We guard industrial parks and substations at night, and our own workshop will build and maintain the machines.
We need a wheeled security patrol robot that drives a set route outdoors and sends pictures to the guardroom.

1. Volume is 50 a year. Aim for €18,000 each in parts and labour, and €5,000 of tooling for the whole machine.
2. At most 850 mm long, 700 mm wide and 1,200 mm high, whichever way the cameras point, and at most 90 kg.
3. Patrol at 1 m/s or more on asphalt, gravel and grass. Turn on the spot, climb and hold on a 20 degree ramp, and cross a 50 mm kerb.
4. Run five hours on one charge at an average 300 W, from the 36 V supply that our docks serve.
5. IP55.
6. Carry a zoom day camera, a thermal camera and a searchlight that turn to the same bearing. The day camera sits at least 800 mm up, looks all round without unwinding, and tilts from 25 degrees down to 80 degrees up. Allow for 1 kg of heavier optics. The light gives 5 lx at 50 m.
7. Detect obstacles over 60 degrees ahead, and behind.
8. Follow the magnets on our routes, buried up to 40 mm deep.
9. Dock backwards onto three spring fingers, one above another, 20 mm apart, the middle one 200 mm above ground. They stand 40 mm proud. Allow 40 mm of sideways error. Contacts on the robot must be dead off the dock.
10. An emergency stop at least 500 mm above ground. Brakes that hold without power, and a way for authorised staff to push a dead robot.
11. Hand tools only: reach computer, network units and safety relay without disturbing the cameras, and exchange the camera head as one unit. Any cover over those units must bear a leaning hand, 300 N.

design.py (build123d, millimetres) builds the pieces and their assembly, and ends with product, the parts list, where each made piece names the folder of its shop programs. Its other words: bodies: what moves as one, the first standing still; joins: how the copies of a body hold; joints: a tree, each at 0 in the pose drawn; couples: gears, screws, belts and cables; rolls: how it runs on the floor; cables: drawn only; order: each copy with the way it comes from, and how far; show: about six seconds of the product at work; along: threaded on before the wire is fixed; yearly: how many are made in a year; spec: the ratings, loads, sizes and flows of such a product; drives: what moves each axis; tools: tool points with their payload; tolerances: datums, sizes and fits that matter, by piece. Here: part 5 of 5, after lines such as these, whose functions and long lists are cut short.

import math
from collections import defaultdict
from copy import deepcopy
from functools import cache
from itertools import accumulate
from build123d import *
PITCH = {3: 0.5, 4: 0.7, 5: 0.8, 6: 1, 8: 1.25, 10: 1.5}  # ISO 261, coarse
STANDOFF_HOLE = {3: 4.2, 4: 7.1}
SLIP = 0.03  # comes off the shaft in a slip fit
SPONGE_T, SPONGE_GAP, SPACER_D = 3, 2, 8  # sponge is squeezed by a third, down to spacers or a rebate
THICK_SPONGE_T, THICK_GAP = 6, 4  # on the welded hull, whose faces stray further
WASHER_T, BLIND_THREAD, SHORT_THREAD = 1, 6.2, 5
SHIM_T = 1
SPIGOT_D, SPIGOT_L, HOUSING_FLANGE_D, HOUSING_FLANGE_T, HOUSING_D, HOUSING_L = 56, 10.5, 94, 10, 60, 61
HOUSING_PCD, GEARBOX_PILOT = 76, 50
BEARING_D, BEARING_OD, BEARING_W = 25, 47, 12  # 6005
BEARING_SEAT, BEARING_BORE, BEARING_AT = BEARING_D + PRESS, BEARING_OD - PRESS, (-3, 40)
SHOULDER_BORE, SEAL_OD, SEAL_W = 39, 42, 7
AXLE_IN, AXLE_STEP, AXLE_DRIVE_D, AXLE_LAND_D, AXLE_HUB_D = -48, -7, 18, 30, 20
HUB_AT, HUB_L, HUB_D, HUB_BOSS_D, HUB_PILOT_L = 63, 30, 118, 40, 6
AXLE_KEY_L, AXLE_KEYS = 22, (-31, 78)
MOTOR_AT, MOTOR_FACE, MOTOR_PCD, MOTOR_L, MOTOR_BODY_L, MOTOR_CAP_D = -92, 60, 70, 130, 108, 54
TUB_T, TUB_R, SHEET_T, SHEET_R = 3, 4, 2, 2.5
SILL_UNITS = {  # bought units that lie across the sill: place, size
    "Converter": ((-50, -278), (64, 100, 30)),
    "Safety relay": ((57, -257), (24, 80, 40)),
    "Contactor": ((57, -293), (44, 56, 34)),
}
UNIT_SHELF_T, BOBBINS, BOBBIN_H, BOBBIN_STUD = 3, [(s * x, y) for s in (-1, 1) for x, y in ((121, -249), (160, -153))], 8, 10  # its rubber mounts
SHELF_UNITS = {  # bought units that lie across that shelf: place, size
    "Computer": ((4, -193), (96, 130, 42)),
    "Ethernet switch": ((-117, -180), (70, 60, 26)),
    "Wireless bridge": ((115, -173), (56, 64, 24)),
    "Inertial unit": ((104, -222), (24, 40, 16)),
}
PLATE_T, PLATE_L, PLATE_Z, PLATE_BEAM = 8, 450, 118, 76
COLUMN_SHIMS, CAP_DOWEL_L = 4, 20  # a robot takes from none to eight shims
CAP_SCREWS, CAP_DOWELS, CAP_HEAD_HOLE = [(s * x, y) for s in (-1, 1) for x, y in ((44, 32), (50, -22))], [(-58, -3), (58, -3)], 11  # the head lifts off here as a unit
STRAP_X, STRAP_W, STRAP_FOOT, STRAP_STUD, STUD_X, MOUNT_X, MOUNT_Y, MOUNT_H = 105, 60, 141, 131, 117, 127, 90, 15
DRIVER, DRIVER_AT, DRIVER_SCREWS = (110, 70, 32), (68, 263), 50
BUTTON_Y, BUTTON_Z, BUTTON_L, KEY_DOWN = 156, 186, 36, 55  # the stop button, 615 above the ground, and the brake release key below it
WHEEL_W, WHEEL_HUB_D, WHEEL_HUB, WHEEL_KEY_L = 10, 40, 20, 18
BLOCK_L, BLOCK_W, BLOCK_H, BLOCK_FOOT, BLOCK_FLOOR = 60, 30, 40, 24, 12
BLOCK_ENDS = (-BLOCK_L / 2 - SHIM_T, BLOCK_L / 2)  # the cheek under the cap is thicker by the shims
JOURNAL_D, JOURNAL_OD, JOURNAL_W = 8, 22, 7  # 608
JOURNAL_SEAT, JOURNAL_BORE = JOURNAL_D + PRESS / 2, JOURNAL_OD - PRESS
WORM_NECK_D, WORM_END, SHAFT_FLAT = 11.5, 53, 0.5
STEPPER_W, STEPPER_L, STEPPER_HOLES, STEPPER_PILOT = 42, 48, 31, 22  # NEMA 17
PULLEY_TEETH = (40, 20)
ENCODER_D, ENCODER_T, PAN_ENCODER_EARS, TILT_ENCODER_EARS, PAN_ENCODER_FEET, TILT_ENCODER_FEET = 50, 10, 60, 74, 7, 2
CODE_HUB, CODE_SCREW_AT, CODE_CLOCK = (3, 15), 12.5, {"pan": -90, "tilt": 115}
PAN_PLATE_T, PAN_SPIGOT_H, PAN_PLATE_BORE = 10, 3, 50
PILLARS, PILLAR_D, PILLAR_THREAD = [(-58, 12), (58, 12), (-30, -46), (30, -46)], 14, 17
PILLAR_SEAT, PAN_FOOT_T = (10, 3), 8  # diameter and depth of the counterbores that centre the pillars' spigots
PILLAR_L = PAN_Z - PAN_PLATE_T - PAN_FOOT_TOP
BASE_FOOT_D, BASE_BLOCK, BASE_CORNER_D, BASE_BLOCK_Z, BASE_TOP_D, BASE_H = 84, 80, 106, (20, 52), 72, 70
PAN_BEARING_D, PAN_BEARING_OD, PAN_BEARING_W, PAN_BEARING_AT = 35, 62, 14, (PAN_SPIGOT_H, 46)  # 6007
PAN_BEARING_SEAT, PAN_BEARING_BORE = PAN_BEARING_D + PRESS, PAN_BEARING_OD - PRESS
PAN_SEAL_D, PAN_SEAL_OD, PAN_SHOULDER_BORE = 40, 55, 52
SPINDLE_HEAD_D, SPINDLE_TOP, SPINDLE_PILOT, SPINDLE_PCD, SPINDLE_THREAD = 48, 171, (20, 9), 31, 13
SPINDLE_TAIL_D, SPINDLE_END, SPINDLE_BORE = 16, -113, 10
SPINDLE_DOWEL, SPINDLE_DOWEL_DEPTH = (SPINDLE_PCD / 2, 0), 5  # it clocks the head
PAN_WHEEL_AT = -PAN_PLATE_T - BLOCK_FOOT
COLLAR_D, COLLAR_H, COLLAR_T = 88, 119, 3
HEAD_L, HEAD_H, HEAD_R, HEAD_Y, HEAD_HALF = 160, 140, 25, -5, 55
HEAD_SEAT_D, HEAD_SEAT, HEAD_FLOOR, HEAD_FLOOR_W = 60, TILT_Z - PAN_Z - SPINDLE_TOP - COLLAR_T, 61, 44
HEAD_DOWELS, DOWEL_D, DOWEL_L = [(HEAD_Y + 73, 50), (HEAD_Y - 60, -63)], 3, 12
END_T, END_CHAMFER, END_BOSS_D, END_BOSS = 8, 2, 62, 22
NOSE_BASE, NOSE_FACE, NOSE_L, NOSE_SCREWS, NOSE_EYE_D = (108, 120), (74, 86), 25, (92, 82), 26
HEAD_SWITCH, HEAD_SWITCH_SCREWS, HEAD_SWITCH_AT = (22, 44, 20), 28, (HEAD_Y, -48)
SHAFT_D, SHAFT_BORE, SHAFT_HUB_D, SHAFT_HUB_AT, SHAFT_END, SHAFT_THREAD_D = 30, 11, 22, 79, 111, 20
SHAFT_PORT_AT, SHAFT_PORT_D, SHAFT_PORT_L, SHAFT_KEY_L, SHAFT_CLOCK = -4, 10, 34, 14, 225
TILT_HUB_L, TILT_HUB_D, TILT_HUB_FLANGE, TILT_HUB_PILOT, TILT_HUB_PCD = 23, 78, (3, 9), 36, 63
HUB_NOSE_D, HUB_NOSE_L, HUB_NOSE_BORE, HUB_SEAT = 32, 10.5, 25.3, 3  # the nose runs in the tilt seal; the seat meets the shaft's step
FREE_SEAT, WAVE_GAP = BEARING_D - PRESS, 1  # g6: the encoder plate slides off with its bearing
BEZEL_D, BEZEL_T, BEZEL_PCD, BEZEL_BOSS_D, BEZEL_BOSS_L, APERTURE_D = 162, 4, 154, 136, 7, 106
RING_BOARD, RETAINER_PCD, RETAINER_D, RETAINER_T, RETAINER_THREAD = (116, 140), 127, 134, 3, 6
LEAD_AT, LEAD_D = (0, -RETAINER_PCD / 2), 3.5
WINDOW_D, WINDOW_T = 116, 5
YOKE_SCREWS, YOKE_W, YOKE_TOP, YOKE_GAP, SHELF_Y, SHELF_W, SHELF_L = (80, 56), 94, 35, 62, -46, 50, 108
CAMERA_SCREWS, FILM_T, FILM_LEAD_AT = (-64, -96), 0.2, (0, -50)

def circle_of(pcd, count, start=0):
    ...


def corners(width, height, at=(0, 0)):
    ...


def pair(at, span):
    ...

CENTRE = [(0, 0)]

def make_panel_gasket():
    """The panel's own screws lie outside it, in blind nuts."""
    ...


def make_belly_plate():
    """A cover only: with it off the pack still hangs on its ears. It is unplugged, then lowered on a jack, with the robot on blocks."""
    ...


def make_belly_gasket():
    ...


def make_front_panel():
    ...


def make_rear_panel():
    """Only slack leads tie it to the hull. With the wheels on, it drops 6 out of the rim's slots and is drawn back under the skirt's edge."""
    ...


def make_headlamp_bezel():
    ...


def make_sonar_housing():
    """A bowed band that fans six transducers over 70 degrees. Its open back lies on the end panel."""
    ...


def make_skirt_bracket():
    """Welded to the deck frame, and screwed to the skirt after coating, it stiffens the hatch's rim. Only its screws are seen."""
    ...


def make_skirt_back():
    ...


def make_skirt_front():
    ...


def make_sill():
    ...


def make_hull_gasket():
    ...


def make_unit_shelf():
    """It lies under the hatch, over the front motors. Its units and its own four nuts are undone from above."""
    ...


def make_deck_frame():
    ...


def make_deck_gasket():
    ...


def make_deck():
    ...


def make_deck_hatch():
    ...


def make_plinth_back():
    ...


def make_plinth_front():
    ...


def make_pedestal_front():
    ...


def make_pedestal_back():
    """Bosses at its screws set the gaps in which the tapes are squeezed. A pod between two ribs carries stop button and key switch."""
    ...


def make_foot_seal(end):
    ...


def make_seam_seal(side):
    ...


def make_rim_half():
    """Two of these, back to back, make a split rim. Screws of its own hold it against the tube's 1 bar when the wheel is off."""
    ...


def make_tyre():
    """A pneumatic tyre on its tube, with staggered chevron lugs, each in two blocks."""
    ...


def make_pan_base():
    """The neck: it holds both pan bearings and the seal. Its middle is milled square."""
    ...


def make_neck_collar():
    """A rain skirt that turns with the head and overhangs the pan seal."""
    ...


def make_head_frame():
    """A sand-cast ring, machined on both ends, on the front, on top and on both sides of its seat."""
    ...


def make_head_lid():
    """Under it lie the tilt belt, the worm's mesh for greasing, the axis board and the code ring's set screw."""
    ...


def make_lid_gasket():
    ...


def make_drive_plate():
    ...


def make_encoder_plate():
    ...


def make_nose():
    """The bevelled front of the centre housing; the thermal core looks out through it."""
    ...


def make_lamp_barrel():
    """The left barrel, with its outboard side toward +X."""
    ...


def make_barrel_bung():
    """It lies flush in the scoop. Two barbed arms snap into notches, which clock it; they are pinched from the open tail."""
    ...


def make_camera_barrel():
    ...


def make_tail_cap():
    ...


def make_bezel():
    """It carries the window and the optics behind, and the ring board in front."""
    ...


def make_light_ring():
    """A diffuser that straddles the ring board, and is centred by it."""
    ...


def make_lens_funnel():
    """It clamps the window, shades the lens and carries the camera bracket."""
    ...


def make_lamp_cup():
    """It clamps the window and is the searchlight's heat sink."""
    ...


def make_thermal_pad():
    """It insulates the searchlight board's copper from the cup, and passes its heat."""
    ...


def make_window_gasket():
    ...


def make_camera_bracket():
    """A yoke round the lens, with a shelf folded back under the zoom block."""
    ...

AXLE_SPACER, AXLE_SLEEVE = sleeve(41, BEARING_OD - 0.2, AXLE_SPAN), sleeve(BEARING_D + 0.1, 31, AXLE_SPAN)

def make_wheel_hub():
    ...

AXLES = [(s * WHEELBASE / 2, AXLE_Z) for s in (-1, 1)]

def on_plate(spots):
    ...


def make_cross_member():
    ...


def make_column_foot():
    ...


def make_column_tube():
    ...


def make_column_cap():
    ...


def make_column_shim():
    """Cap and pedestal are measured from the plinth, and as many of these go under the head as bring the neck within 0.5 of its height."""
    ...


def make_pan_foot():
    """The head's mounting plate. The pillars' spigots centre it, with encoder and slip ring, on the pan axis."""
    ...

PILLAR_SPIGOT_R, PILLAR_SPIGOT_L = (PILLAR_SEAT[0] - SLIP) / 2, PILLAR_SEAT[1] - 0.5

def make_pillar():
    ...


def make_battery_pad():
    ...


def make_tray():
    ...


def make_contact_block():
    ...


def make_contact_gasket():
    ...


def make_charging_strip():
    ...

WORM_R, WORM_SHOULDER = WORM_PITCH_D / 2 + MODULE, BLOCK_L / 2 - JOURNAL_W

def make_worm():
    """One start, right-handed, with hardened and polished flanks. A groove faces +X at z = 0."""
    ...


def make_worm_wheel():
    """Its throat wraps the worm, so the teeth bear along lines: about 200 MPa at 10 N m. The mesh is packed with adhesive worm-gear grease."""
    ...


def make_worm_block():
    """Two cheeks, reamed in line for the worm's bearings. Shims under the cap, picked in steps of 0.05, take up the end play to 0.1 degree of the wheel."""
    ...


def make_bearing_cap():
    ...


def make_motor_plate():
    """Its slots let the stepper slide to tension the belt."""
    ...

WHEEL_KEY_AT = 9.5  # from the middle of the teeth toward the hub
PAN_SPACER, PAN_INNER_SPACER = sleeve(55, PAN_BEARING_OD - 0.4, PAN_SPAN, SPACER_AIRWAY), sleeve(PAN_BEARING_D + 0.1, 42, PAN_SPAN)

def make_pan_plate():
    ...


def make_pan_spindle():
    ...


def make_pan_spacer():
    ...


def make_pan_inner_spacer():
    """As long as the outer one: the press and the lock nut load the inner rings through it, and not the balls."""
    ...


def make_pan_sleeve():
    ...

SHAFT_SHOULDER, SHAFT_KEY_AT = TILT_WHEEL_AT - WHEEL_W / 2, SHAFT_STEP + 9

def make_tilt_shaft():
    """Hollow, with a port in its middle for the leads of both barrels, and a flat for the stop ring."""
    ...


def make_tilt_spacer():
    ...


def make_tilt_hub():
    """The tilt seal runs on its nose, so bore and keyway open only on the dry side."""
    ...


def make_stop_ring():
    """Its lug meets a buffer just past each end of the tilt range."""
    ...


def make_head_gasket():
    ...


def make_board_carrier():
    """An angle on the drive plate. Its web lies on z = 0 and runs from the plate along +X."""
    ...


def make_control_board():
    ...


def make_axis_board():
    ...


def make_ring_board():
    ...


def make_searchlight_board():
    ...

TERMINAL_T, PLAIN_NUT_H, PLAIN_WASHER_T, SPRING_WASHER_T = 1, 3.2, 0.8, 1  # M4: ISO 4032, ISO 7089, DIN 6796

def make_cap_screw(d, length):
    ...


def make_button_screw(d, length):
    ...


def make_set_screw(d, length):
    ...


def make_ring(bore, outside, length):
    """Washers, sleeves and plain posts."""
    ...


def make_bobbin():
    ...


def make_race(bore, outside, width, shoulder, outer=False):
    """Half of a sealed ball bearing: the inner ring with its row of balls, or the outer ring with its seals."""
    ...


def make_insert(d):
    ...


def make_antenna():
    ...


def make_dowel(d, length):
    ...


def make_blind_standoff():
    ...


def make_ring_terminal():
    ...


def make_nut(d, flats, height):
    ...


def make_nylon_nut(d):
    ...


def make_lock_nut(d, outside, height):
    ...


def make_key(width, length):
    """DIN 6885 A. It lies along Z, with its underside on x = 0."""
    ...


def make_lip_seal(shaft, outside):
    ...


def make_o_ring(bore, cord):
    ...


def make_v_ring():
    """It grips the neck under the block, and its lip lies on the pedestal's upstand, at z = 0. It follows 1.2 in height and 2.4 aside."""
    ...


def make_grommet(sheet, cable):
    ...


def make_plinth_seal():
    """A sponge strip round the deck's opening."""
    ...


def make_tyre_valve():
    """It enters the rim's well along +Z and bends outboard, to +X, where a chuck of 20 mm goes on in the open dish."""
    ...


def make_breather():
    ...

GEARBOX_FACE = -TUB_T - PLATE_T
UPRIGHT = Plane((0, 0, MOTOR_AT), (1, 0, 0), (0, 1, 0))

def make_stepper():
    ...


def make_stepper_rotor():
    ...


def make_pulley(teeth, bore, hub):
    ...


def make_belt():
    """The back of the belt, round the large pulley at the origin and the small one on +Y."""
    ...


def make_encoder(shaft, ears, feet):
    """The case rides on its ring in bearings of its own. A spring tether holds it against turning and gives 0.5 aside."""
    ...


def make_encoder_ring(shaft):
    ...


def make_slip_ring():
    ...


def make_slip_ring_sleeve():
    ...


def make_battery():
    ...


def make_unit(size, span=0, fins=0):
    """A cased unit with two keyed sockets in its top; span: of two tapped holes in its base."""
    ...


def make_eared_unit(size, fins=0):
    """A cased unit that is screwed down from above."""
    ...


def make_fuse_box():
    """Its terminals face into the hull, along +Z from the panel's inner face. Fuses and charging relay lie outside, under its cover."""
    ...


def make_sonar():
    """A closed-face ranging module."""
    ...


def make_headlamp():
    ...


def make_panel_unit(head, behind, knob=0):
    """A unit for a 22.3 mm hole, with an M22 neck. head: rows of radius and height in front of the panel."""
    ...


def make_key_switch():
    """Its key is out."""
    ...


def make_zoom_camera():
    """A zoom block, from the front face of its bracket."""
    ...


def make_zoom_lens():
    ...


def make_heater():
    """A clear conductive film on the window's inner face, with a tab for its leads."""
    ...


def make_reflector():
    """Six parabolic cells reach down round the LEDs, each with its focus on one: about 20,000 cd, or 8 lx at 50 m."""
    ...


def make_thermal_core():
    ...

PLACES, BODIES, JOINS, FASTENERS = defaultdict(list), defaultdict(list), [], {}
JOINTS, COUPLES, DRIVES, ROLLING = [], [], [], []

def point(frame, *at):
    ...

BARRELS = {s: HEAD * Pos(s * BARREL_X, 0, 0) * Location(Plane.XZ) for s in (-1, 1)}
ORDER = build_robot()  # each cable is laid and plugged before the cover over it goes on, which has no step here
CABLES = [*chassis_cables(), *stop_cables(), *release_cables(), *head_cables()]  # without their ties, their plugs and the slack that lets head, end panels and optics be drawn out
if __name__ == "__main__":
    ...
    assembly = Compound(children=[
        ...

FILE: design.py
        *[place * make_nylon_nut(5) for place in PLACES["Lock nut M5"]],  # Lock nut M5
        *[place * make_tray() for place in PLACES["Tray"]],  # Tray
        *[place * make_ring(3, STANDOFF_HOLE[3], 8) for place in PLACES["Standoff M3x8"]],  # Standoff M3x8
        *[place * make_control_board() for place in PLACES["Control board"]],  # Control board
        *[place * make_axis_board() for place in PLACES["Axis board"]],  # Axis board
        *[place * make_button_screw(3, 6) for place in PLACES["Button screw M3x6, nylon patch"]],  # Button screw M3x6, nylon patch
        *[place * make_eared_unit(SHELF_UNITS["Computer"][1], 8) for place in PLACES["Computer"]],  # Computer
        *[place * make_button_screw(4, 8) for place in PLACES["Button screw M4x8, nylon patch"]],  # Button screw M4x8, nylon patch
        *[place * make_eared_unit(SHELF_UNITS["Ethernet switch"][1]) for place in PLACES["Ethernet switch"]],  # Ethernet switch
        *[place * make_eared_unit(SHELF_UNITS["Wireless bridge"][1]) for place in PLACES["Wireless bridge"]],  # Wireless bridge
        *[place * make_eared_unit(SILL_UNITS["Converter"][1], 6) for place in PLACES["Converter"]],  # Converter
        *[place * make_eared_unit(SILL_UNITS["Safety relay"][1]) for place in PLACES["Safety relay"]],  # Safety relay
        *[place * make_eared_unit(SILL_UNITS["Contactor"][1]) for place in PLACES["Contactor"]],  # Contactor
        *[place * make_eared_unit(SHELF_UNITS["Inertial unit"][1]) for place in PLACES["Inertial unit"]],  # Inertial unit
        *[place * make_unit_shelf() for place in PLACES["Unit shelf"]],  # Unit shelf
        *[place * make_bobbin() for place in PLACES["Shelf mount"]],  # Shelf mount
        *[place * make_button_screw(4, 6) for place in PLACES["Button screw M4x6, nylon patch"]],  # Button screw M4x6, nylon patch
        *[place * make_cross_member() for place in PLACES["Cross member"]],  # Cross member
        *[place * make_cap_screw(6, 20) for place in PLACES["Cap screw M6x20, nylon patch"]],  # Cap screw M6x20, nylon patch
        *[place * make_panel_gasket() for place in PLACES["Panel gasket"]],  # Panel gasket
        *[place * make_ring(5.3, SPACER_D, THICK_GAP) for place in PLACES["Hull spacer"]],  # Hull spacer
        *[place * make_front_panel() for place in PLACES["Front panel"]],  # Front panel
        *[place * make_grommet(SHEET_T, 5) for place in PLACES["Panel grommet"]],  # Panel grommet
        *[place * make_o_ring(40, 2) for place in PLACES["O ring 40x2"]],  # O ring 40x2
        *[place * make_headlamp_bezel() for place in PLACES["Headlamp bezel"]],  # Headlamp bezel
        *[place * make_button_screw(4, 10) for place in PLACES["Lamp screw M4x10, nylon patch"]],  # Lamp screw M4x10, nylon patch
        *[place * make_o_ring(10, 2) for place in PLACES["O ring 10x2"]],  # O ring 10x2
        *[place * make_headlamp() for place in PLACES["Headlamp"]],  # Headlamp
        *[place * make_sonar_housing() for place in PLACES["Sonar housing"]],  # Sonar housing
        *[place * make_insert(4) for place in PLACES["Insert M4x6"]],  # Insert M4x6
        *[place * make_sonar() for place in PLACES["Sonar transducer"]],  # Sonar transducer
        *[place * make_rear_panel() for place in PLACES["Rear panel"]],  # Rear panel
        *[place * make_contact_block() for place in PLACES["Contact block"]],  # Contact block
        *[place * make_charging_strip() for place in PLACES["Charging strip"]],  # Charging strip
        *[place * make_ring(0, 4, 25) for place in PLACES["Stud M4x25"]],  # Stud M4x25
        *[place * make_nylon_nut(4) for place in PLACES["Lock nut M4"]],  # Lock nut M4
        *[place * make_nut(4, 7, PLAIN_NUT_H) for place in PLACES["Nut M4"]],  # Nut M4
        *[place * make_ring(4.3, 9, PLAIN_WASHER_T) for place in PLACES["Washer M4"]],  # Washer M4
        *[place * make_ring(4.3, 9, SPRING_WASHER_T) for place in PLACES["Spring washer"]],  # Spring washer
        *[place * make_ring_terminal() for place in PLACES["Ring terminal"]],  # Ring terminal
        *[place * make_contact_gasket() for place in PLACES["Contact gasket"]],  # Contact gasket
        *[place * make_cap_screw(4, 16) for place in PLACES["Cap screw M4x16, nylon patch"]],  # Cap screw M4x16, nylon patch
        *[place * make_panel_unit(((18, 0), (18, 10, 2)), 40, 32) for place in PLACES["Main switch"]],  # Main switch
        *[place * make_panel_unit(((15, 0), (15, 9, 1), (11, 9), (11, 10)), BUTTON_L) for place in PLACES["Reset button"]],  # Reset button
        *[place * make_key_switch() for place in PLACES["Brake release key switch"]],  # Brake release key switch
        *[place * make_panel_unit(((14, 0), (14, 3), (12, 3), (12, 11, 2)), 26) for place in PLACES["Tow socket"]],  # Tow socket
        *[place * make_nut(22, 27, 4) for place in PLACES["Panel nut"]],  # Panel nut
        *[place * make_panel_unit(((15, 0), (15, 3), (13, 3), (13, 14, 2)), 26) for place in PLACES["Charging socket"]],  # Charging socket
        *[place * make_panel_unit(((14, 0), (14, 3, 1)), 24) for place in PLACES["Ultrasonic sensor"]],  # Ultrasonic sensor
        *[place * make_fuse_box() for place in PLACES["Fuse box"]],  # Fuse box
        *[place * make_breather() for place in PLACES["Breather"]],  # Breather
        *[place * make_nut(8, 13, 4) for place in PLACES["Thin nut M8"]],  # Thin nut M8
        *[place * make_column_foot() for place in PLACES["Column foot"]],  # Column foot
        *[place * make_column_tube() for place in PLACES["Column tube"]],  # Column tube
        *[place * make_column_cap() for place in PLACES["Column cap"]],  # Column cap
        *[place * make_column_shim() for place in PLACES["Column shim"]],  # Column shim
        *[place * make_dowel(DOWEL_D, CAP_DOWEL_L) for place in PLACES["Dowel 3x20"]],  # Dowel 3x20
        *[place * make_cap_screw(6, 25) for place in PLACES["Cap screw M6x25, nylon patch"]],  # Cap screw M6x25, nylon patch
        *[place * make_cap_screw(8, 25) for place in PLACES["Cap screw M8x25, nylon patch"]],  # Cap screw M8x25, nylon patch
        *[place * make_sill() for place in PLACES["Sill"]],  # Sill
        *[place * make_skirt_back() for place in PLACES["Skirt back"]],  # Skirt back
        *[place * make_skirt_front() for place in PLACES["Skirt front"]],  # Skirt front
        *[place * make_skirt_bracket() for place in PLACES["Skirt bracket"]],  # Skirt bracket
        *[place * make_deck_frame() for place in PLACES["Deck frame"]],  # Deck frame
        *[place * make_hull_gasket() for place in PLACES["Hull gasket"]],  # Hull gasket
        *[place * make_ring(5.3, SPACER_D, SPONGE_GAP) for place in PLACES["Gasket spacer"]],  # Gasket spacer
        *[place * make_button_screw(5, 12) for place in PLACES["Button screw M5x12, nylon patch"]],  # Button screw M5x12, nylon patch
        *[place * make_deck_gasket() for place in PLACES["Deck gasket"]],  # Deck gasket
        *[place * make_deck() for place in PLACES["Deck"]],  # Deck
        *[place * make_blind_standoff() for place in PLACES["Blind standoff"]],  # Blind standoff
        *[place * make_panel_unit(((15, 0), (15, 8), (10, 8), (10, 13), (20, 13), (20, 19), (14, 22)), BUTTON_L) for place in PLACES["Emergency stop button"]],  # Emergency stop button
        *[place * make_antenna() for place in PLACES["Antenna"]],  # Antenna
        *[place * make_deck_hatch() for place in PLACES["Deck hatch"]],  # Deck hatch
        *[place * make_ring(4.2, STANDOFF_HOLE[4], 12) for place in PLACES["Through standoff"]],  # Through standoff
        *[place * make_button_screw(4, 25) for place in PLACES["Button screw M4x25, nylon patch"]],  # Button screw M4x25, nylon patch
        *[place * make_plinth_seal() for place in PLACES["Plinth seal"]],  # Plinth seal
        *[place * make_plinth_back() for place in PLACES["Plinth back"]],  # Plinth back
        *[place * make_plinth_front() for place in PLACES["Plinth front"]],  # Plinth front
        *[place * make_pan_foot() for place in PLACES["Pan foot"]],  # Pan foot
        *[place * make_slip_ring() for place in PLACES["Slip ring"]],  # Slip ring
        *[place * make_ring(0, 7.8, 44) for place in PLACES["Slip ring rotor"]],  # Slip ring rotor
        *[place * make_cap_screw(3, 8) for place in PLACES["Cap screw M3x8, nylon patch"]],  # Cap screw M3x8, nylon patch
        *[place * make_slip_ring_sleeve() for place in PLACES["Slip ring sleeve"]],  # Slip ring sleeve
        *[place * make_encoder(SPINDLE_TAIL_D, PAN_ENCODER_EARS, PAN_ENCODER_FEET) for place in PLACES["Pan encoder"]],  # Pan encoder
        *[place * make_encoder_ring(SPINDLE_TAIL_D) for place in PLACES["Pan encoder ring"]],  # Pan encoder ring
        *[place * make_cap_screw(3, 16) for place in PLACES["Cap screw M3x16, nylon patch"]],  # Cap screw M3x16, nylon patch
        *[place * make_pillar() for place in PLACES["Pillar"]],  # Pillar
        *[place * make_pan_base() for place in PLACES["Pan base"]],  # Pan base
        *[place * make_race(PAN_BEARING_D, PAN_BEARING_OD, PAN_BEARING_W, 44.5, True) for place in PLACES["Bearing 6007 outer ring"]],  # Bearing 6007 outer ring
        *[place * make_race(PAN_BEARING_D, PAN_BEARING_OD, PAN_BEARING_W, 44.5) for place in PLACES["Bearing 6007 inner ring"]],  # Bearing 6007 inner ring
        *[place * make_pan_spacer() for place in PLACES["Pan spacer"]],  # Pan spacer
        *[place * make_pan_inner_spacer() for place in PLACES["Pan inner spacer"]],  # Pan inner spacer
        *[place * make_lip_seal(PAN_SEAL_D, PAN_SEAL_OD) for place in PLACES["Pan seal"]],  # Pan seal
        *[place * make_v_ring() for place in PLACES["Neck seal"]],  # Neck seal
        *[place * make_pan_plate() for place in PLACES["Pan plate"]],  # Pan plate
        *[place * make_cap_screw(5, 20) for place in PLACES["Cap screw M5x20, nylon patch"]],  # Cap screw M5x20, nylon patch
        *[place * make_pan_spindle() for place in PLACES["Pan spindle"]],  # Pan spindle
        *[place * make_pan_sleeve() for place in PLACES["Pan sleeve"]],  # Pan sleeve
        *[place * make_key(8, WHEEL_KEY_L) for place in PLACES["Worm wheel key"]],  # Worm wheel key
        *[place * make_worm_wheel() for place in PLACES["Worm wheel"]],  # Worm wheel
        *[place * make_lock_nut(25, 38, 7) for place in PLACES["Spindle lock nut"]],  # Spindle lock nut
        *[place * make_worm_block() for place in PLACES["Worm block"]],  # Worm block
        *[place * make_race(JOURNAL_D, JOURNAL_OD, JOURNAL_W, 12.5, True) for place in PLACES["Bearing 608 outer ring"]],  # Bearing 608 outer ring
        *[place * make_race(JOURNAL_D, JOURNAL_OD, JOURNAL_W, 12.5) for place in PLACES["Bearing 608 inner ring"]],  # Bearing 608 inner ring
        *[place * make_worm() for place in PLACES["Worm"]],  # Worm
        *[place * make_ring(16, JOURNAL_OD - 0.2, SHIM_T) for place in PLACES["Worm shim"]],  # Worm shim
        *[place * make_bearing_cap() for place in PLACES["Bearing cap"]],  # Bearing cap
        *[place * make_motor_plate() for place in PLACES["Motor plate"]],  # Motor plate
        *[place * make_cap_screw(3, 10) for place in PLACES["Cap screw M3x10, nylon patch"]],  # Cap screw M3x10, nylon patch
        *[place * make_stepper() for place in PLACES["Stepper motor"]],  # Stepper motor
        *[place * make_stepper_rotor() for place in PLACES["Stepper rotor"]],  # Stepper rotor
        *[place * make_pulley(PULLEY_TEETH[1], 5, 16) for place in PLACES["Motor pulley"]],  # Motor pulley
        *[place * make_set_screw(3, 6) for place in PLACES["Set screw M3x6, nylon patch"]],  # Set screw M3x6, nylon patch
        *[place * make_pulley(PULLEY_TEETH[0], JOURNAL_D, 20) for place in PLACES["Worm pulley"]],  # Worm pulley
        *[place * make_belt() for place in PLACES["Toothed belt"]],  # Toothed belt
        *[place * make_button_screw(6, 20) for place in PLACES["Button screw M6x20, nylon patch"]],  # Button screw M6x20, nylon patch
        *[place * make_set_screw(3, 3) for place in PLACES["Set screw M3x3, nylon patch"]],  # Set screw M3x3, nylon patch
        *[place * make_pedestal_back() for place in PLACES["Pedestal back"]],  # Pedestal back
        *[place * make_foot_seal(1) for place in PLACES["Back foot seal"]],  # Back foot seal
        *[place * make_seam_seal(-1) for place in PLACES["Right seam seal"]],  # Right seam seal
        *[place * make_seam_seal(1) for place in PLACES["Left seam seal"]],  # Left seam seal
        *[place * make_pedestal_front() for place in PLACES["Pedestal front"]],  # Pedestal front
        *[place * make_foot_seal(-1) for place in PLACES["Front foot seal"]],  # Front foot seal
        *[place * make_cap_screw(4, 10) for place in PLACES["Cap screw M4x10, nylon patch"]],  # Cap screw M4x10, nylon patch
        *[place * make_neck_collar() for place in PLACES["Neck collar"]],  # Neck collar
        *[place * make_head_frame() for place in PLACES["Head frame"]],  # Head frame
        *[place * make_cap_screw(5, 25) for place in PLACES["Cap screw M5x25, nylon patch"]],  # Cap screw M5x25, nylon patch
        *[place * make_dowel(3, 12) for place in PLACES["Dowel 3x12"]],  # Dowel 3x12
        *[place * make_head_gasket() for place in PLACES["Head gasket"]],  # Head gasket
        *[place * make_drive_plate() for place in PLACES["Drive plate"]],  # Drive plate
        *[place * make_board_carrier() for place in PLACES["Board carrier"]],  # Board carrier
        *[place * make_unit(HEAD_SWITCH, HEAD_SWITCH_SCREWS) for place in PLACES["Head Ethernet switch"]],  # Head Ethernet switch
        *[place * make_button_screw(4, 14) for place in PLACES["Button screw M4x14, nylon patch"]],  # Button screw M4x14, nylon patch
        *[place * make_tilt_shaft() for place in PLACES["Tilt shaft"]],  # Tilt shaft
        *[place * make_tilt_spacer() for place in PLACES["Tilt spacer"]],  # Tilt spacer
        *[place * make_stop_ring() for place in PLACES["Stop ring"]],  # Stop ring
        *[place * make_set_screw(3, 10) for place in PLACES["Set screw M3x10, nylon patch"]],  # Set screw M3x10, nylon patch

        *[place * make_lip_seal(HUB_NOSE_D, SEAL_OD) for place in PLACES["Tilt seal"]],  # Tilt seal
        *[place * make_ring(25.2, 29.8, WAVE_GAP) for place in PLACES["Wave washer"]],  # Wave washer
        *[place * make_encoder_plate() for place in PLACES["Encoder plate"]],  # Encoder plate
        *[place * make_dowel(8, 32) for place in PLACES["Dowel 8x32"]],  # Dowel 8x32
        *[place * make_ring(7.7, 12, 8) for place in PLACES["Stop buffer"]],  # Stop buffer
        *[place * make_encoder(SHAFT_D, TILT_ENCODER_EARS, TILT_ENCODER_FEET) for place in PLACES["Tilt encoder"]],  # Tilt encoder
        *[place * make_encoder_ring(SHAFT_D) for place in PLACES["Tilt encoder ring"]],  # Tilt encoder ring
        *[place * make_lid_gasket() for place in PLACES["Lid gasket"]],  # Lid gasket
        *[place * make_head_lid() for place in PLACES["Head lid"]],  # Head lid
        *[place * make_button_screw(3, 8) for place in PLACES["Button screw M3x8, nylon patch"]],  # Button screw M3x8, nylon patch
        *[place * make_nose() for place in PLACES["Nose"]],  # Nose
        *[place * make_insert(3) for place in PLACES["Insert M3x5"]],  # Insert M3x5
        *[place * make_ring(0, NOSE_EYE_D, 3) for place in PLACES["Thermal window"]],  # Thermal window
        *[place * make_thermal_core() for place in PLACES["Thermal camera"]],  # Thermal camera
        *[place * make_o_ring(78, 2) for place in PLACES["O ring 78x2"]],  # O ring 78x2
        *[place * make_key(6, SHAFT_KEY_L) for place in PLACES["Barrel key"]],  # Barrel key
        *[place * make_camera_barrel() for place in PLACES["Camera barrel"]],  # Camera barrel
        *[place * make_insert(5) for place in PLACES["Insert M5x8"]],  # Insert M5x8
        *[place * make_tilt_hub() for place in PLACES["Tilt hub"]],  # Tilt hub
        *[place * make_lock_nut(20, 32, 6) for place in PLACES["Barrel lock nut"]],  # Barrel lock nut
        *[place * make_barrel_bung() for place in PLACES["Barrel bung"]],  # Barrel bung
        *[place * make_o_ring(36, 2) for place in PLACES["O ring 36x2"]],  # O ring 36x2
        *[place * make_bezel() for place in PLACES["Bezel"]],  # Bezel
        *[place * make_window_gasket() for place in PLACES["Window gasket"]],  # Window gasket
        *[place * make_ring(0, WINDOW_D, WINDOW_T) for place in PLACES["Window"]],  # Window
        *[place * make_lens_funnel() for place in PLACES["Lens funnel"]],  # Lens funnel
        *[place * make_camera_bracket() for place in PLACES["Camera bracket"]],  # Camera bracket
        *[place * make_heater() for place in PLACES["Window heater"]],  # Window heater
        *[place * make_zoom_camera() for place in PLACES["Zoom camera"]],  # Zoom camera
        *[place * make_zoom_lens() for place in PLACES["Zoom lens"]],  # Zoom lens
        *[place * make_ring(2.4, LEAD_D + 0.1, RETAINER_T + BEZEL_BOSS_L + BEZEL_T) for place in PLACES["Lead bush"]],  # Lead bush
        *[place * make_ring_board() for place in PLACES["Ring board"]],  # Ring board
        *[place * make_light_ring() for place in PLACES["Light ring"]],  # Light ring
        *[place * make_o_ring(133, 2) for place in PLACES["O ring 133x2"]],  # O ring 133x2
        *[place * make_tail_cap() for place in PLACES["Tail cap"]],  # Tail cap
        *[place * make_lamp_barrel() for place in PLACES["Lamp barrel"]],  # Lamp barrel
        *[place * make_lamp_cup() for place in PLACES["Lamp cup"]],  # Lamp cup
        *[place * make_thermal_pad() for place in PLACES["Thermal pad"]],  # Thermal pad
        *[place * make_searchlight_board() for place in PLACES["Searchlight board"]],  # Searchlight board
        *[place * make_reflector() for place in PLACES["Reflector"]],  # Reflector
        *[place * make_cap_screw(3, 12) for place in PLACES["Cap screw M3x12, nylon patch"]],  # Cap screw M3x12, nylon patch
        *[place * make_belly_plate() for place in PLACES["Belly plate"]],  # Belly plate
        *[place * make_battery_pad() for place in PLACES["Battery pad"]],  # Battery pad
        *[place * make_belly_gasket() for place in PLACES["Belly gasket"]],  # Belly gasket
        *[place * make_battery() for place in PLACES["Battery"]],  # Battery
        *[place * make_ring(5.3, SPACER_D, THICK_GAP) for place in PLACES["Belly spacer"]],  # Belly spacer
        *[place * make_button_screw(5, 16) for place in PLACES["Button screw M5x16, nylon patch"]],  # Button screw M5x16, nylon patch
        *[place * make_wheel_hub() for place in PLACES["Wheel hub"]],  # Wheel hub
        *[place * make_ring(9, 28, 3) for place in PLACES["Hub washer"]],  # Hub washer
        *[place * make_cap_screw(8, 16) for place in PLACES["Cap screw M8x16, nylon patch"]],  # Cap screw M8x16, nylon patch
        *[place * make_rim_half() for place in PLACES["Rim half"]],  # Rim half
        *[place * make_tyre_valve() for place in PLACES["Tyre valve"]],  # Tyre valve
        *[place * make_tyre() for place in PLACES["Tyre"]],  # Tyre
        *[place * make_nylon_nut(8) for place in PLACES["Lock nut M8"]],  # Lock nut M8
    ])

GREY, BLACK, ANODISED = "#414a4a paint", "#24282d paint", "aluminium"
SHEET, BAR = "aluminium 5052-H32", "aluminium 6061-T6"
MADE = [  # material, finish, pieces
    (SHEET, BLACK, ["Hull tub", "Bulkhead", "Hull rim", "Front panel", "Rear panel", "Belly plate"]),
    (SHEET, GREY, ["Skirt front", "Skirt back", "Skirt bracket", "Sill", "Deck frame", "Deck", "Deck hatch", "Head lid"]),
    (SHEET, ANODISED, ["Tray", "Unit shelf", "Column shim", "Board carrier", "Camera bracket"]),
    (BAR, ANODISED, ["Side plate", "Cross member", "Column foot", "Column tube", "Column cap", "Pillar", "Bearing housing", "Axle spacer", "Axle inner spacer", "Wheel hub", "Worm block",
                     "Motor plate", "Bearing cap", "Pan foot", "Pan plate", "Pan spacer", "Pan inner spacer", "Pan sleeve", "Tilt spacer", "Stop ring", "Lens funnel", "Lamp cup"]),
    (BAR, GREY, ["Pan base", "Drive plate", "Encoder plate", "Bezel"]),
    (BAR, BLACK, ["Headlamp bezel", "Neck collar"]),
    ("aluminium 7075-T6", "black anodised aluminium", ["Tilt hub"]),
    ("aluminium A356", GREY, ["Head frame"]),
    ("PA12", GREY, ["Pedestal front", "Pedestal back", "Nose", "Camera barrel", "Lamp barrel", "Barrel bung", "Tail cap"]),
    ("PA12", BLACK, ["Sonar housing"]),
    ("ASA", "#414a4a plastic", ["Plinth front", "Plinth back"]),
    ("acrylic", "#8fe6e0 plastic", ["Light ring"]),
    ("acetal (POM)", "black plastic", ["Contact block"]),
    ("copper", "nickel", ["Charging strip"]),
    ("steel DC01", "#c4ccc8 paint", ["Rim half"]),
    ("steel DC01", "zinc steel", ["Battery strap"]),
    ("alloy steel 42CrMo4", "steel", ["Axle", "Worm"]),
    ("stainless steel 303", "stainless steel", ["Pan spindle", "Tilt shaft"]),
    ("silicone", "grey rubber", ["Thermal pad"]),  # ceramic-filled, 3 W/m K
    ("rubber EPDM", "black rubber", ["Axle gasket", "Window gasket"]),
    ("foam", "black rubber", ["Hull gasket", "Panel gasket", "Deck gasket", "Belly gasket", "Contact gasket", "Head gasket", "Lid gasket", "Battery pad"]),  # closed-cell EPDM sponge
    ("FR4", "green plastic", ["Control board", "Axis board"]),
    ("FR4", "white plastic", ["Ring board", "Searchlight board"]),
]


def threads(d, spots, start, end, plane=Plane.XY, male=False, pitch=None):
    return [{"male": male, "d": d, "pitch": pitch or PITCH[d], "from": point(Location(plane), *at, start), "to": point(Location(plane), *at, end)} for at in spots]


def bought(name, finish, grams, material=None, **more):
    return {"bought": name, "finish": finish, "grams": grams, **({"material": material} if material else {}), **more}


def code_thread(shaft):
    return threads(3, [(0, CODE_SCREW_AT)], shaft / 2 + CODE_HUB[0], shaft / 2, Plane.YZ)


GEARBOX = "right-angle planetary gearbox 40:1, frame 60, keyed hollow output 18 mm, 40 N m"
WHEEL_MOTOR = "brushless servo motor 36 V 200 W 3000 rpm 0.64 N m, frame 60, with Hall sensors, 1000-line encoder and spring brake 0.5 N m, 24 V 7 W"
STEPPER = "stepper motor NEMA 17, 48 mm, 1.5 A, 0.5 N m"
SLIP_RING = "capsule slip ring 22 mm, 18 circuits of 2 A, for 100 Mbit Ethernet"
PAN_ENCODER, TILT_ENCODER = (f"hollow-shaft absolute encoder, 14 bit SSI, 5 V, with bearings and spring tether, bore {bore}" for bore in (SPINDLE_TAIL_D, SHAFT_D))
PANEL_THREAD = threads(22, CENTRE, 0, -14, male=True, pitch=1.5)
BOUGHT = {
    **{f"Bearing {size} {ring} ring": bought(f"deep-groove ball bearing {size}-2RS C3, {sizes}", "steel", round(grams * share), "bearing steel 100Cr6")
       for size, sizes, grams in ((608, "8 x 22 x 7", 12), (6005, "25 x 47 x 12", 80), (6007, "35 x 62 x 14", 155)) for ring, share in (("outer", 0.6), ("inner", 0.4))},
    "Tyre": bought("pneumatic tyre 12 x 5.00-6 (310 x 116) with tube, chevron tread", "#26292b rubber", 1500, "rubber NR"),
    "Tyre valve": bought("bent tube valve TR87 with cap", "black rubber", 14, "rubber NR"),
    "Gearbox": bought(GEARBOX, "aluminium", 1050, threads=threads(6, circle_of(HOUSING_PCD, 4, 45), GEARBOX_FACE, GEARBOX_FACE - 12)
                      + threads(5, circle_of(MOTOR_PCD, 4, 45), MOTOR_FACE, MOTOR_FACE - 12, UPRIGHT)),
    "Gearbox output": bought(GEARBOX, "steel", 320),
    "Gearbox input": bought(GEARBOX, "steel", 130),
    "Wheel motor": bought(WHEEL_MOTOR, "black paint", 1080),
    "Wheel motor rotor": bought(WHEEL_MOTOR, "steel", 320),
    "Worm wheel": bought("throated worm wheel CuSn12, module 1.5, 40 teeth, for one right-hand start at 39 centres, bore 25 H7 with keyway", "bronze", 305, "phosphor bronze"),
    "Stepper motor": bought(STEPPER, "black paint", 270, threads=threads(3, corners(STEPPER_HOLES, STEPPER_HOLES), 0, -6)),
    "Stepper rotor": bought(STEPPER, "steel", 90),
    "Motor pulley": bought("GT2 pulley, 20 teeth, bore 5", "aluminium", 6, threads=threads(3, [(0, 3.5)], 8, 2.5, Plane.YZ)),
    "Worm pulley": bought("GT2 pulley, 40 teeth, bore 8", "aluminium", 16, threads=threads(3, [(0, 3.5)], 10, 4, Plane.YZ)),
    "Toothed belt": bought("toothed belt GT2, 140 x 6", "black rubber", 2, "rubber CR"),
    "Slip ring": bought(SLIP_RING, "black plastic", 35),
    "Slip ring rotor": bought(SLIP_RING, "black plastic", 10),
    "Slip ring sleeve": bought("silicone tube 7.5 x 10, 8 long", "grey rubber", 0.3, "silicone"),
    "Pan encoder": bought(PAN_ENCODER, "black plastic", 35),
    "Pan encoder ring": bought(PAN_ENCODER, "steel", 25, threads=code_thread(SPINDLE_TAIL_D)),
    "Tilt encoder": bought(TILT_ENCODER, "black plastic", 30),
    "Tilt encoder ring": bought(TILT_ENCODER, "steel", 35, threads=code_thread(SHAFT_D)),
    "Stop buffer": bought("rubber buffer sleeve 7.7 x 12 x 8", "black rubber", 1, "rubber NR"),
    "Axle key": bought("parallel key DIN 6885 A 6x6x22", "steel", 6, "steel C45"),
    "Barrel key": bought("parallel key DIN 6885 A 6x6x14", "steel", 4, "steel C45"),
    "Worm wheel key": bought("parallel key DIN 6885 A 8x7x18", "steel", 7, "steel C45"),
    "Axle circlip": bought("circlip DIN 471 25x1.2", "blackened steel", 2, "spring steel", flexible=True),
    "Bore circlip": bought("circlip DIN 472 47x1.75", "blackened steel", 6, "spring steel", flexible=True),
    "Axle seal": bought("shaft lip seal DIN 3760 30x42x7", "black rubber", 9, "rubber NBR"),
    "Tilt seal": bought("shaft lip seal DIN 3760 32x42x7", "black rubber", 8, "rubber NBR"),
    "Pan seal": bought("shaft lip seal DIN 3760 40x55x7", "black rubber", 14, "rubber NBR"),
    "Neck seal": bought("V-ring VA-85, for shafts of 83 to 88, 9 wide when fitted", "black rubber", 12, "rubber EPDM"),
    "Wave washer": bought("wave spring washer 25.2 x 29.8, free height 2.5, 150 N at 1", "stainless steel", 0.8, "spring steel"),
    "Sealing washer M4": bought("bonded sealing washer M4, 9 x 1, stainless on EPDM", "stainless steel", 0.3, "stainless steel 304"),
    "Sealing washer M6": bought("bonded seal M6, 6.7 x 11 x 1, solid stainless ring with an NBR lip inside it", "stainless steel", 0.4, "stainless steel 304"),
    "Spring washer": bought("conical spring washer DIN 6796 M4, 1.3 high when free", "stainless steel", 0.4, "stainless spring steel 301"),
    "Worm shim": bought("shim rings DIN 988 16 x 22, picked to a pack of 0.4 to 1.8", "steel", 1.4, "spring steel"),
    "Gasket spacer": bought("spacer 5.3 x 8 x 2", "stainless steel", 0.4, "stainless steel 304"),
    **{piece: bought("spacer 5.3 x 8 x 4", "stainless steel", 0.9, "stainless steel 304") for piece in ("Belly spacer", "Hull spacer")},
    **{f"Blind nut M{d}": bought(f"blind self-clinching nut M{d}", "zinc steel", d / 3, threads=threads(d, CENTRE, -0.9, BLIND_THREAD)) for d in (4, 5)},
    "Blind standoff": bought("blind self-clinching standoff M4x12", "zinc steel", 3, threads=threads(4, CENTRE, 12, 12 - BLIND_THREAD)),
    "Through standoff": bought("self-clinching standoff 4.2 x 12, unthreaded", "zinc steel", 2.5),
    "Ring terminal": bought("crimp ring terminal M4, 2.5 mm2", "nickel", 1.5, "copper"),
    "Cable clip": bought("self-adhesive cable clip, 5 mm", "black plastic", 0.8, "PA6"),
    "Hub washer": bought("washer ISO 7094 M8", "stainless steel", 13, "stainless steel 304"),
    "Spindle lock nut": bought("self-locking slotted nut KM5, M25x1.5", "steel", 28, threads=threads(25, CENTRE, 0, 7, pitch=1.5)),
    "Barrel lock nut": bought("self-locking slotted nut KM4, M20x1", "steel", 19, threads=threads(20, CENTRE, 0, 6, pitch=1)),
    "Panel nut": bought("panel nut M22x1.5", "nickel", 6, threads=threads(22, CENTRE, 0, 4, pitch=1.5)),
    "Floor grommet": bought("rubber grommet, hole 12, sheet 3", "black rubber", 1, "rubber EPDM"),
    "Panel grommet": bought("rubber grommet, hole 12, sheet 2", "black rubber", 1, "rubber EPDM"),
    "Lead bush": bought("silicone cable bush 2.4 x 3.6, 14 long", "grey rubber", 0.1, "silicone"),
    "Drain valve": bought("duckbill drain valve with grommet, hole 12, sheet 3", "black rubber", 1.5, "rubber EPDM"),
    "Plinth seal": bought("closed-cell EPDM sponge strip 7 x 13, self-adhesive", "black rubber", 8, "foam"),
    **{piece: bought("closed-cell EPDM sponge tape 3 x 1.5, self-adhesive", "black rubber", 0.3, "foam") for piece in ("Front foot seal", "Back foot seal", "Right seam seal", "Left seam seal")},
    "Rubber mount": bought("anti-vibration mount 15 x 15, M4 female at both ends", "black rubber", 8, threads=threads(4, CENTRE, 0, 5) + threads(4, CENTRE, MOUNT_H, MOUNT_H - 5)),
    "Shelf mount": bought("anti-vibration mount 15 x 8, M4 x 10 stud at both ends", "black rubber", 6,
                          threads=threads(4, CENTRE, 0, -BOBBIN_STUD, male=True) + threads(4, CENTRE, BOBBIN_H, BOBBIN_H + BOBBIN_STUD, male=True)),
    "Breather": bought("membrane vent M8, IP67", "#24282d plastic", 8, threads=threads(8, CENTRE, 0, -8, male=True)),
    "Battery": bought("LiFePO4 battery 36 V 50 Ah in a steel case, with BMS protection, thermistor and RS-485 gauge", "#2c4f8a paint", 16000),
    "Servo driver": bought("brushless servo driver 24-48 V, 10 A, 20 A peak, CAN, with brake output and 24 V brake release input", "black paint", 250, threads=threads(4, pair((0, 0), DRIVER_SCREWS), 0, 8)),
    "Computer": bought("fanless computer 24 V 15 W", "aluminium", 600),
    "Ethernet switch": bought("Ethernet switch, 5 ports, 24 V 3 W", "#39506b paint", 130),
    "Wireless bridge": bought("802.11n wireless bridge 24 V 6 W with two antenna sockets", "white plastic", 90),
    "Converter": bought("DC-DC converter 36 V to 24 V 120 W", "aluminium", 300),
    "Safety relay": bought("two-channel safety relay 24 V, monitored reset, two instant and two delayed contacts (1 s) of 6 A", "yellow plastic", 190),
    "Contactor": bought("DC contactor 60 A with precharge and mirror contact, coil 24 V with suppressor diode", "black plastic", 220),
    "Inertial unit": bought("inertial measurement unit 5 V, RS-485", "#c0602a paint", 25),
    "Fuse box": bought("panel-mount fuse box IP66 with flange gasket and latched cover, 58 V blade fuses (40 A, six of 15 A, 7.5 A) and a charging relay 20 A", "black plastic", 215),
    "Head Ethernet switch": bought("embedded Ethernet switch, 3 ports, 12 V 0.5 W", "black plastic", 20, threads=threads(4, pair((0, 0), HEAD_SWITCH_SCREWS), 0, 8)),
    "Guide sensor": bought("magnetic guide sensor for buried markers, reading to 150 mm, 24 V, RS-485, IP67", "black plastic", 110),
    "Sonar transducer": bought("ultrasonic ranging module 40 mm, 5 V, RS-485, sealed", "#454c58 plastic", 15),
    "Ultrasonic sensor": bought("ultrasonic sensor M22, 5 V, RS-485, IP67", "black plastic", 25, threads=PANEL_THREAD),
    "Headlamp": bought("LED lamp 24 V 3 W, 30 mm, M10 stem, IP67", "white plastic", 22, threads=threads(10, CENTRE, 0, -18, male=True)),
    "Main switch": bought("rotary battery switch 48 V 50 A, IP65", "red plastic", 70, threads=PANEL_THREAD),
    "Charging socket": bought("keyed charging socket 48 V 15 A with shrouded contacts and cap, IP67", "black plastic", 30, threads=PANEL_THREAD),
    "Emergency stop button": bought("latching emergency stop button 40 mm, two NC contacts, IP65", "red plastic", 55, threads=PANEL_THREAD),
    "Brake release key switch": bought("key switch 22 mm, three positions, sprung to the middle, two NC and two NO contacts of 24 V 3 A, IP65", "black plastic", 90, threads=PANEL_THREAD),
    "Tow socket": bought("keyed supply socket 24 V 5 A with shrouded contacts and cap, IP67", "black plastic", 25, threads=PANEL_THREAD),
    "Reset button": bought("push button 22 mm, one NO contact, IP65", "blue plastic", 30, threads=PANEL_THREAD),
    "Antenna": bought("stub antenna 2.4 and 5 GHz, M8 stud", "black plastic", 20, threads=threads(8, CENTRE, 0, -12, male=True)),
    "Zoom camera": bought("1080p network camera block, 30x zoom, with microphone, 12 V 6 W", "black plastic", 380,
                          threads=threads(4, [(0, z) for z in CAMERA_SCREWS], -SHELF_Y - SHEET_T, -SHELF_Y - SHEET_T - 8, Plane.XZ)),
    "Zoom lens": bought("1080p network camera block, 30x zoom, with microphone, 12 V 6 W", "#3050c8 plastic", 50),
    "Thermal camera": bought("thermal camera core 336 x 256, Ethernet, 12 V 2 W", "black plastic", 75),
    "Thermal window": bought("hard-coated germanium window 26 x 3", "#1c2226 plastic", 9, "glass"),
    "Window": bought("coated borosilicate window 116 x 5", "clear", 118, "glass"),
    "Window heater": bought("clear ITO film heater 104 mm, 12 V 5 W, self-adhesive, with thermostat and thermal fuse", "clear", 3, "PET"),
    "Reflector": bought("LED reflector 104 mm, 6 parabolic cells of 8 degrees, metallised", "#e6ece0 plastic", 60, "PC"),
}


def shaft_fit(d, z, size="js6", ra=0.8):
    return {"at": [0, d / 2, z], "size": size, "ra": ra}


def bore_fit(d, z, size="JS7"):
    return {"at": [0, d / 2, z], "size": size, "ra": 1.6}


def placed(spots, *heights, zone=0.03, **more):
    return [{"at": [x, y, z], "position": zone, **more} for z in heights for x, y in spots]


def spacer_length(profile):
    """Inner and outer spacer match within their bearings' end play."""
    return [{"at": [0, (profile[0][0] + profile[1][0]) / 2, profile[-1][1]], "place": 0.02}]


def end_plate_fits(side):
    return [bore_fit(BEARING_BORE, side * END_T), bore_fit(SEAL_OD, side * (END_BOSS - SEAL_W / 2), "H8"), *placed(HEAD_DOWELS, side * END_T / 2)]


CLOSE_FITS = {  # bands about the sizes as drawn; lip seals to DIN 3760: bore H8, shaft h9 or closer
    "Axle": [shaft_fit(BEARING_SEAT, BEARING_AT[1]), shaft_fit(AXLE_LAND_D, HOUSING_L - SEAL_W / 2, "h9", 0.4),
             *[shaft_fit(d - SLIP, z, "js7") for d, z in zip((AXLE_DRIVE_D, AXLE_HUB_D), AXLE_KEYS)]],
    "Wheel hub": [bore_fit(AXLE_HUB_D, HUB_L / 2, "H7")],
    "Bearing housing": [bore_fit(BEARING_BORE, BEARING_AT[1]), bore_fit(GEARBOX_PILOT, 1.5 - SPIGOT_L, "H7"), bore_fit(SEAL_OD, HOUSING_L - SEAL_W / 2, "H8"),
                        shaft_fit(SPIGOT_D - SLIP, -SPIGOT_L / 2, "js7", 1.6)],
    "Side plate": [{"at": [x, y, PLATE_T / 2], "size": "H7"} for x, y in on_plate(AXLES)],
    "Axle spacer": spacer_length(AXLE_SPACER),
    "Axle inner spacer": spacer_length(AXLE_SLEEVE),
    "Worm": [shaft_fit(JOURNAL_SEAT, s * (BLOCK_L - JOURNAL_W) / 2, "js5", 0.4) for s in (-1, 1)]
    + [{"at": [0, (JOURNAL_D + WORM_NECK_D) / 4, s * WORM_SHOULDER], "place": 0.05} for s in (-1, 1)],
    "Worm block": [{"at": [s * (BLOCK_L - JOURNAL_W) / 2, 0, 0], "size": "JS7", "ra": 1.6} for s in (-1, 1)]
    + [{"at": [end, 0, -(BLOCK_FOOT + BLOCK_FLOOR) / 2], "place": 0.05} for end in BLOCK_ENDS],
    "Pan spindle": [shaft_fit(PAN_BEARING_SEAT, z + PAN_BEARING_W / 2) for z in PAN_BEARING_AT]
    + [shaft_fit(BEARING_D, PAN_WHEEL_AT + WHEEL_KEY_AT, "h7"), shaft_fit(SPINDLE_TAIL_D, SPINDLE_END + ENCODER_T, "h7"), shaft_fit(PAN_SEAL_D, BASE_H - SEAL_W / 2, "h9", 0.4),
       shaft_fit(SPINDLE_PILOT[0] - SLIP, SPINDLE_TOP + COLLAR_T, "js7"), *placed([SPINDLE_DOWEL], SPINDLE_TOP - 2)],
    "Pan base": [bore_fit(PAN_BEARING_BORE, PAN_BEARING_AT[1]), bore_fit(PAN_SEAL_OD, BASE_H - SEAL_W / 2, "H8")],
    "Pan spacer": spacer_length(PAN_SPACER),
    "Pan inner spacer": spacer_length(PAN_INNER_SPACER),
    "Pan plate": [shaft_fit(PAN_BEARING_OD - 2 * SLIP, PAN_SPIGOT_H / 2, "js8", 1.6), *placed(PILLARS, 1 - PAN_PLATE_T, zone=0.05, size="H8")],
    "Pillar": [shaft_fit(2 * PILLAR_SPIGOT_R, z, "js8", 1.6) for z in (-1, PILLAR_L + 1)],
    "Pan foot": [*placed(PILLARS, PAN_FOOT_T - 1, zone=0.05, size="H8"), *placed(CAP_DOWELS, PAN_FOOT_T / 2)],
    "Neck collar": [bore_fit(SPINDLE_PILOT[0], COLLAR_T / 2, "H8")],
    "Tilt shaft": [shaft_fit(d, s * (HEAD_HALF + BEARING_W / 2)) for s, d in ((-1, FREE_SEAT), (1, BEARING_SEAT))]
    + [shaft_fit(SHAFT_HUB_D - SLIP, s * SHAFT_KEY_AT, "js7") for s in (-1, 1)] + [shaft_fit(SHAFT_D, ENCODER_T - HEAD_HALF, "h7")],
    "Tilt hub": [bore_fit(SHAFT_HUB_D, TILT_HUB_L / 2, "H7"), shaft_fit(HUB_NOSE_D, -HUB_NOSE_L / 2, "h9", 0.4)],
    "Head frame": [*placed(HEAD_DOWELS, 2 - HEAD_HALF, HEAD_HALF - 2), {"at": [0, 2 - HEAD_SEAT, 0], "size": "H7"}, *placed([(0, 2 - HEAD_SEAT)], SPINDLE_DOWEL[0])],
    "Drive plate": end_plate_fits(1),
    "Encoder plate": end_plate_fits(-1),
}

product = {
    "name": "Four-wheeled skid-steer security patrol robot with pan-tilt camera head",
    "yearly": 50,
    "pieces": {**{piece: {"folder": piece.lower().replace(" ", "_"), "material": material, "finish": finish} for material, finish, pieces in MADE for piece in pieces},
               **BOUGHT, **FASTENERS},
    "tolerances": {piece: {"general": "ISO 2768-mK", "features": features} for piece, features in CLOSE_FITS.items()},
    "bodies": dict(BODIES),
    "joins": JOINS,
    "joints": JOINTS,
    "couples": COUPLES,
    "drives": DRIVES,
    "tools": [{"on": "Zoom camera-1", "at": point(BARRELS[-1], 0, 0, 60), "payload_kg": 1}],  # allowance for heavier optics; the loaded barrels are drawn
    "rolls": {"along": [0, -1, 0], "wheels": ROLLING},
    "cables": CABLES,
    "order": ORDER,
    "show": [{"move": {"roll": 600}, "seconds": 1.6}, {"move": {"pan": -70, "tilt": 80}, "seconds": 1.3}, {"light": True, "seconds": 0.4},
             {"move": {"pan": 120, "tilt": -25}, "seconds": 1.8}, {"move": {"roll": 1000, "pan": 0, "tilt": 0}, "seconds": 1.4}],
    "spec": {"size": [596, 750, 1085], "grams": 81000, "volts": 36, "watts": 300, "ip": 55, "run_hours": 5, "hot": {"Window heater-1": 60}, "use": "vehicle, outdoor"},
}
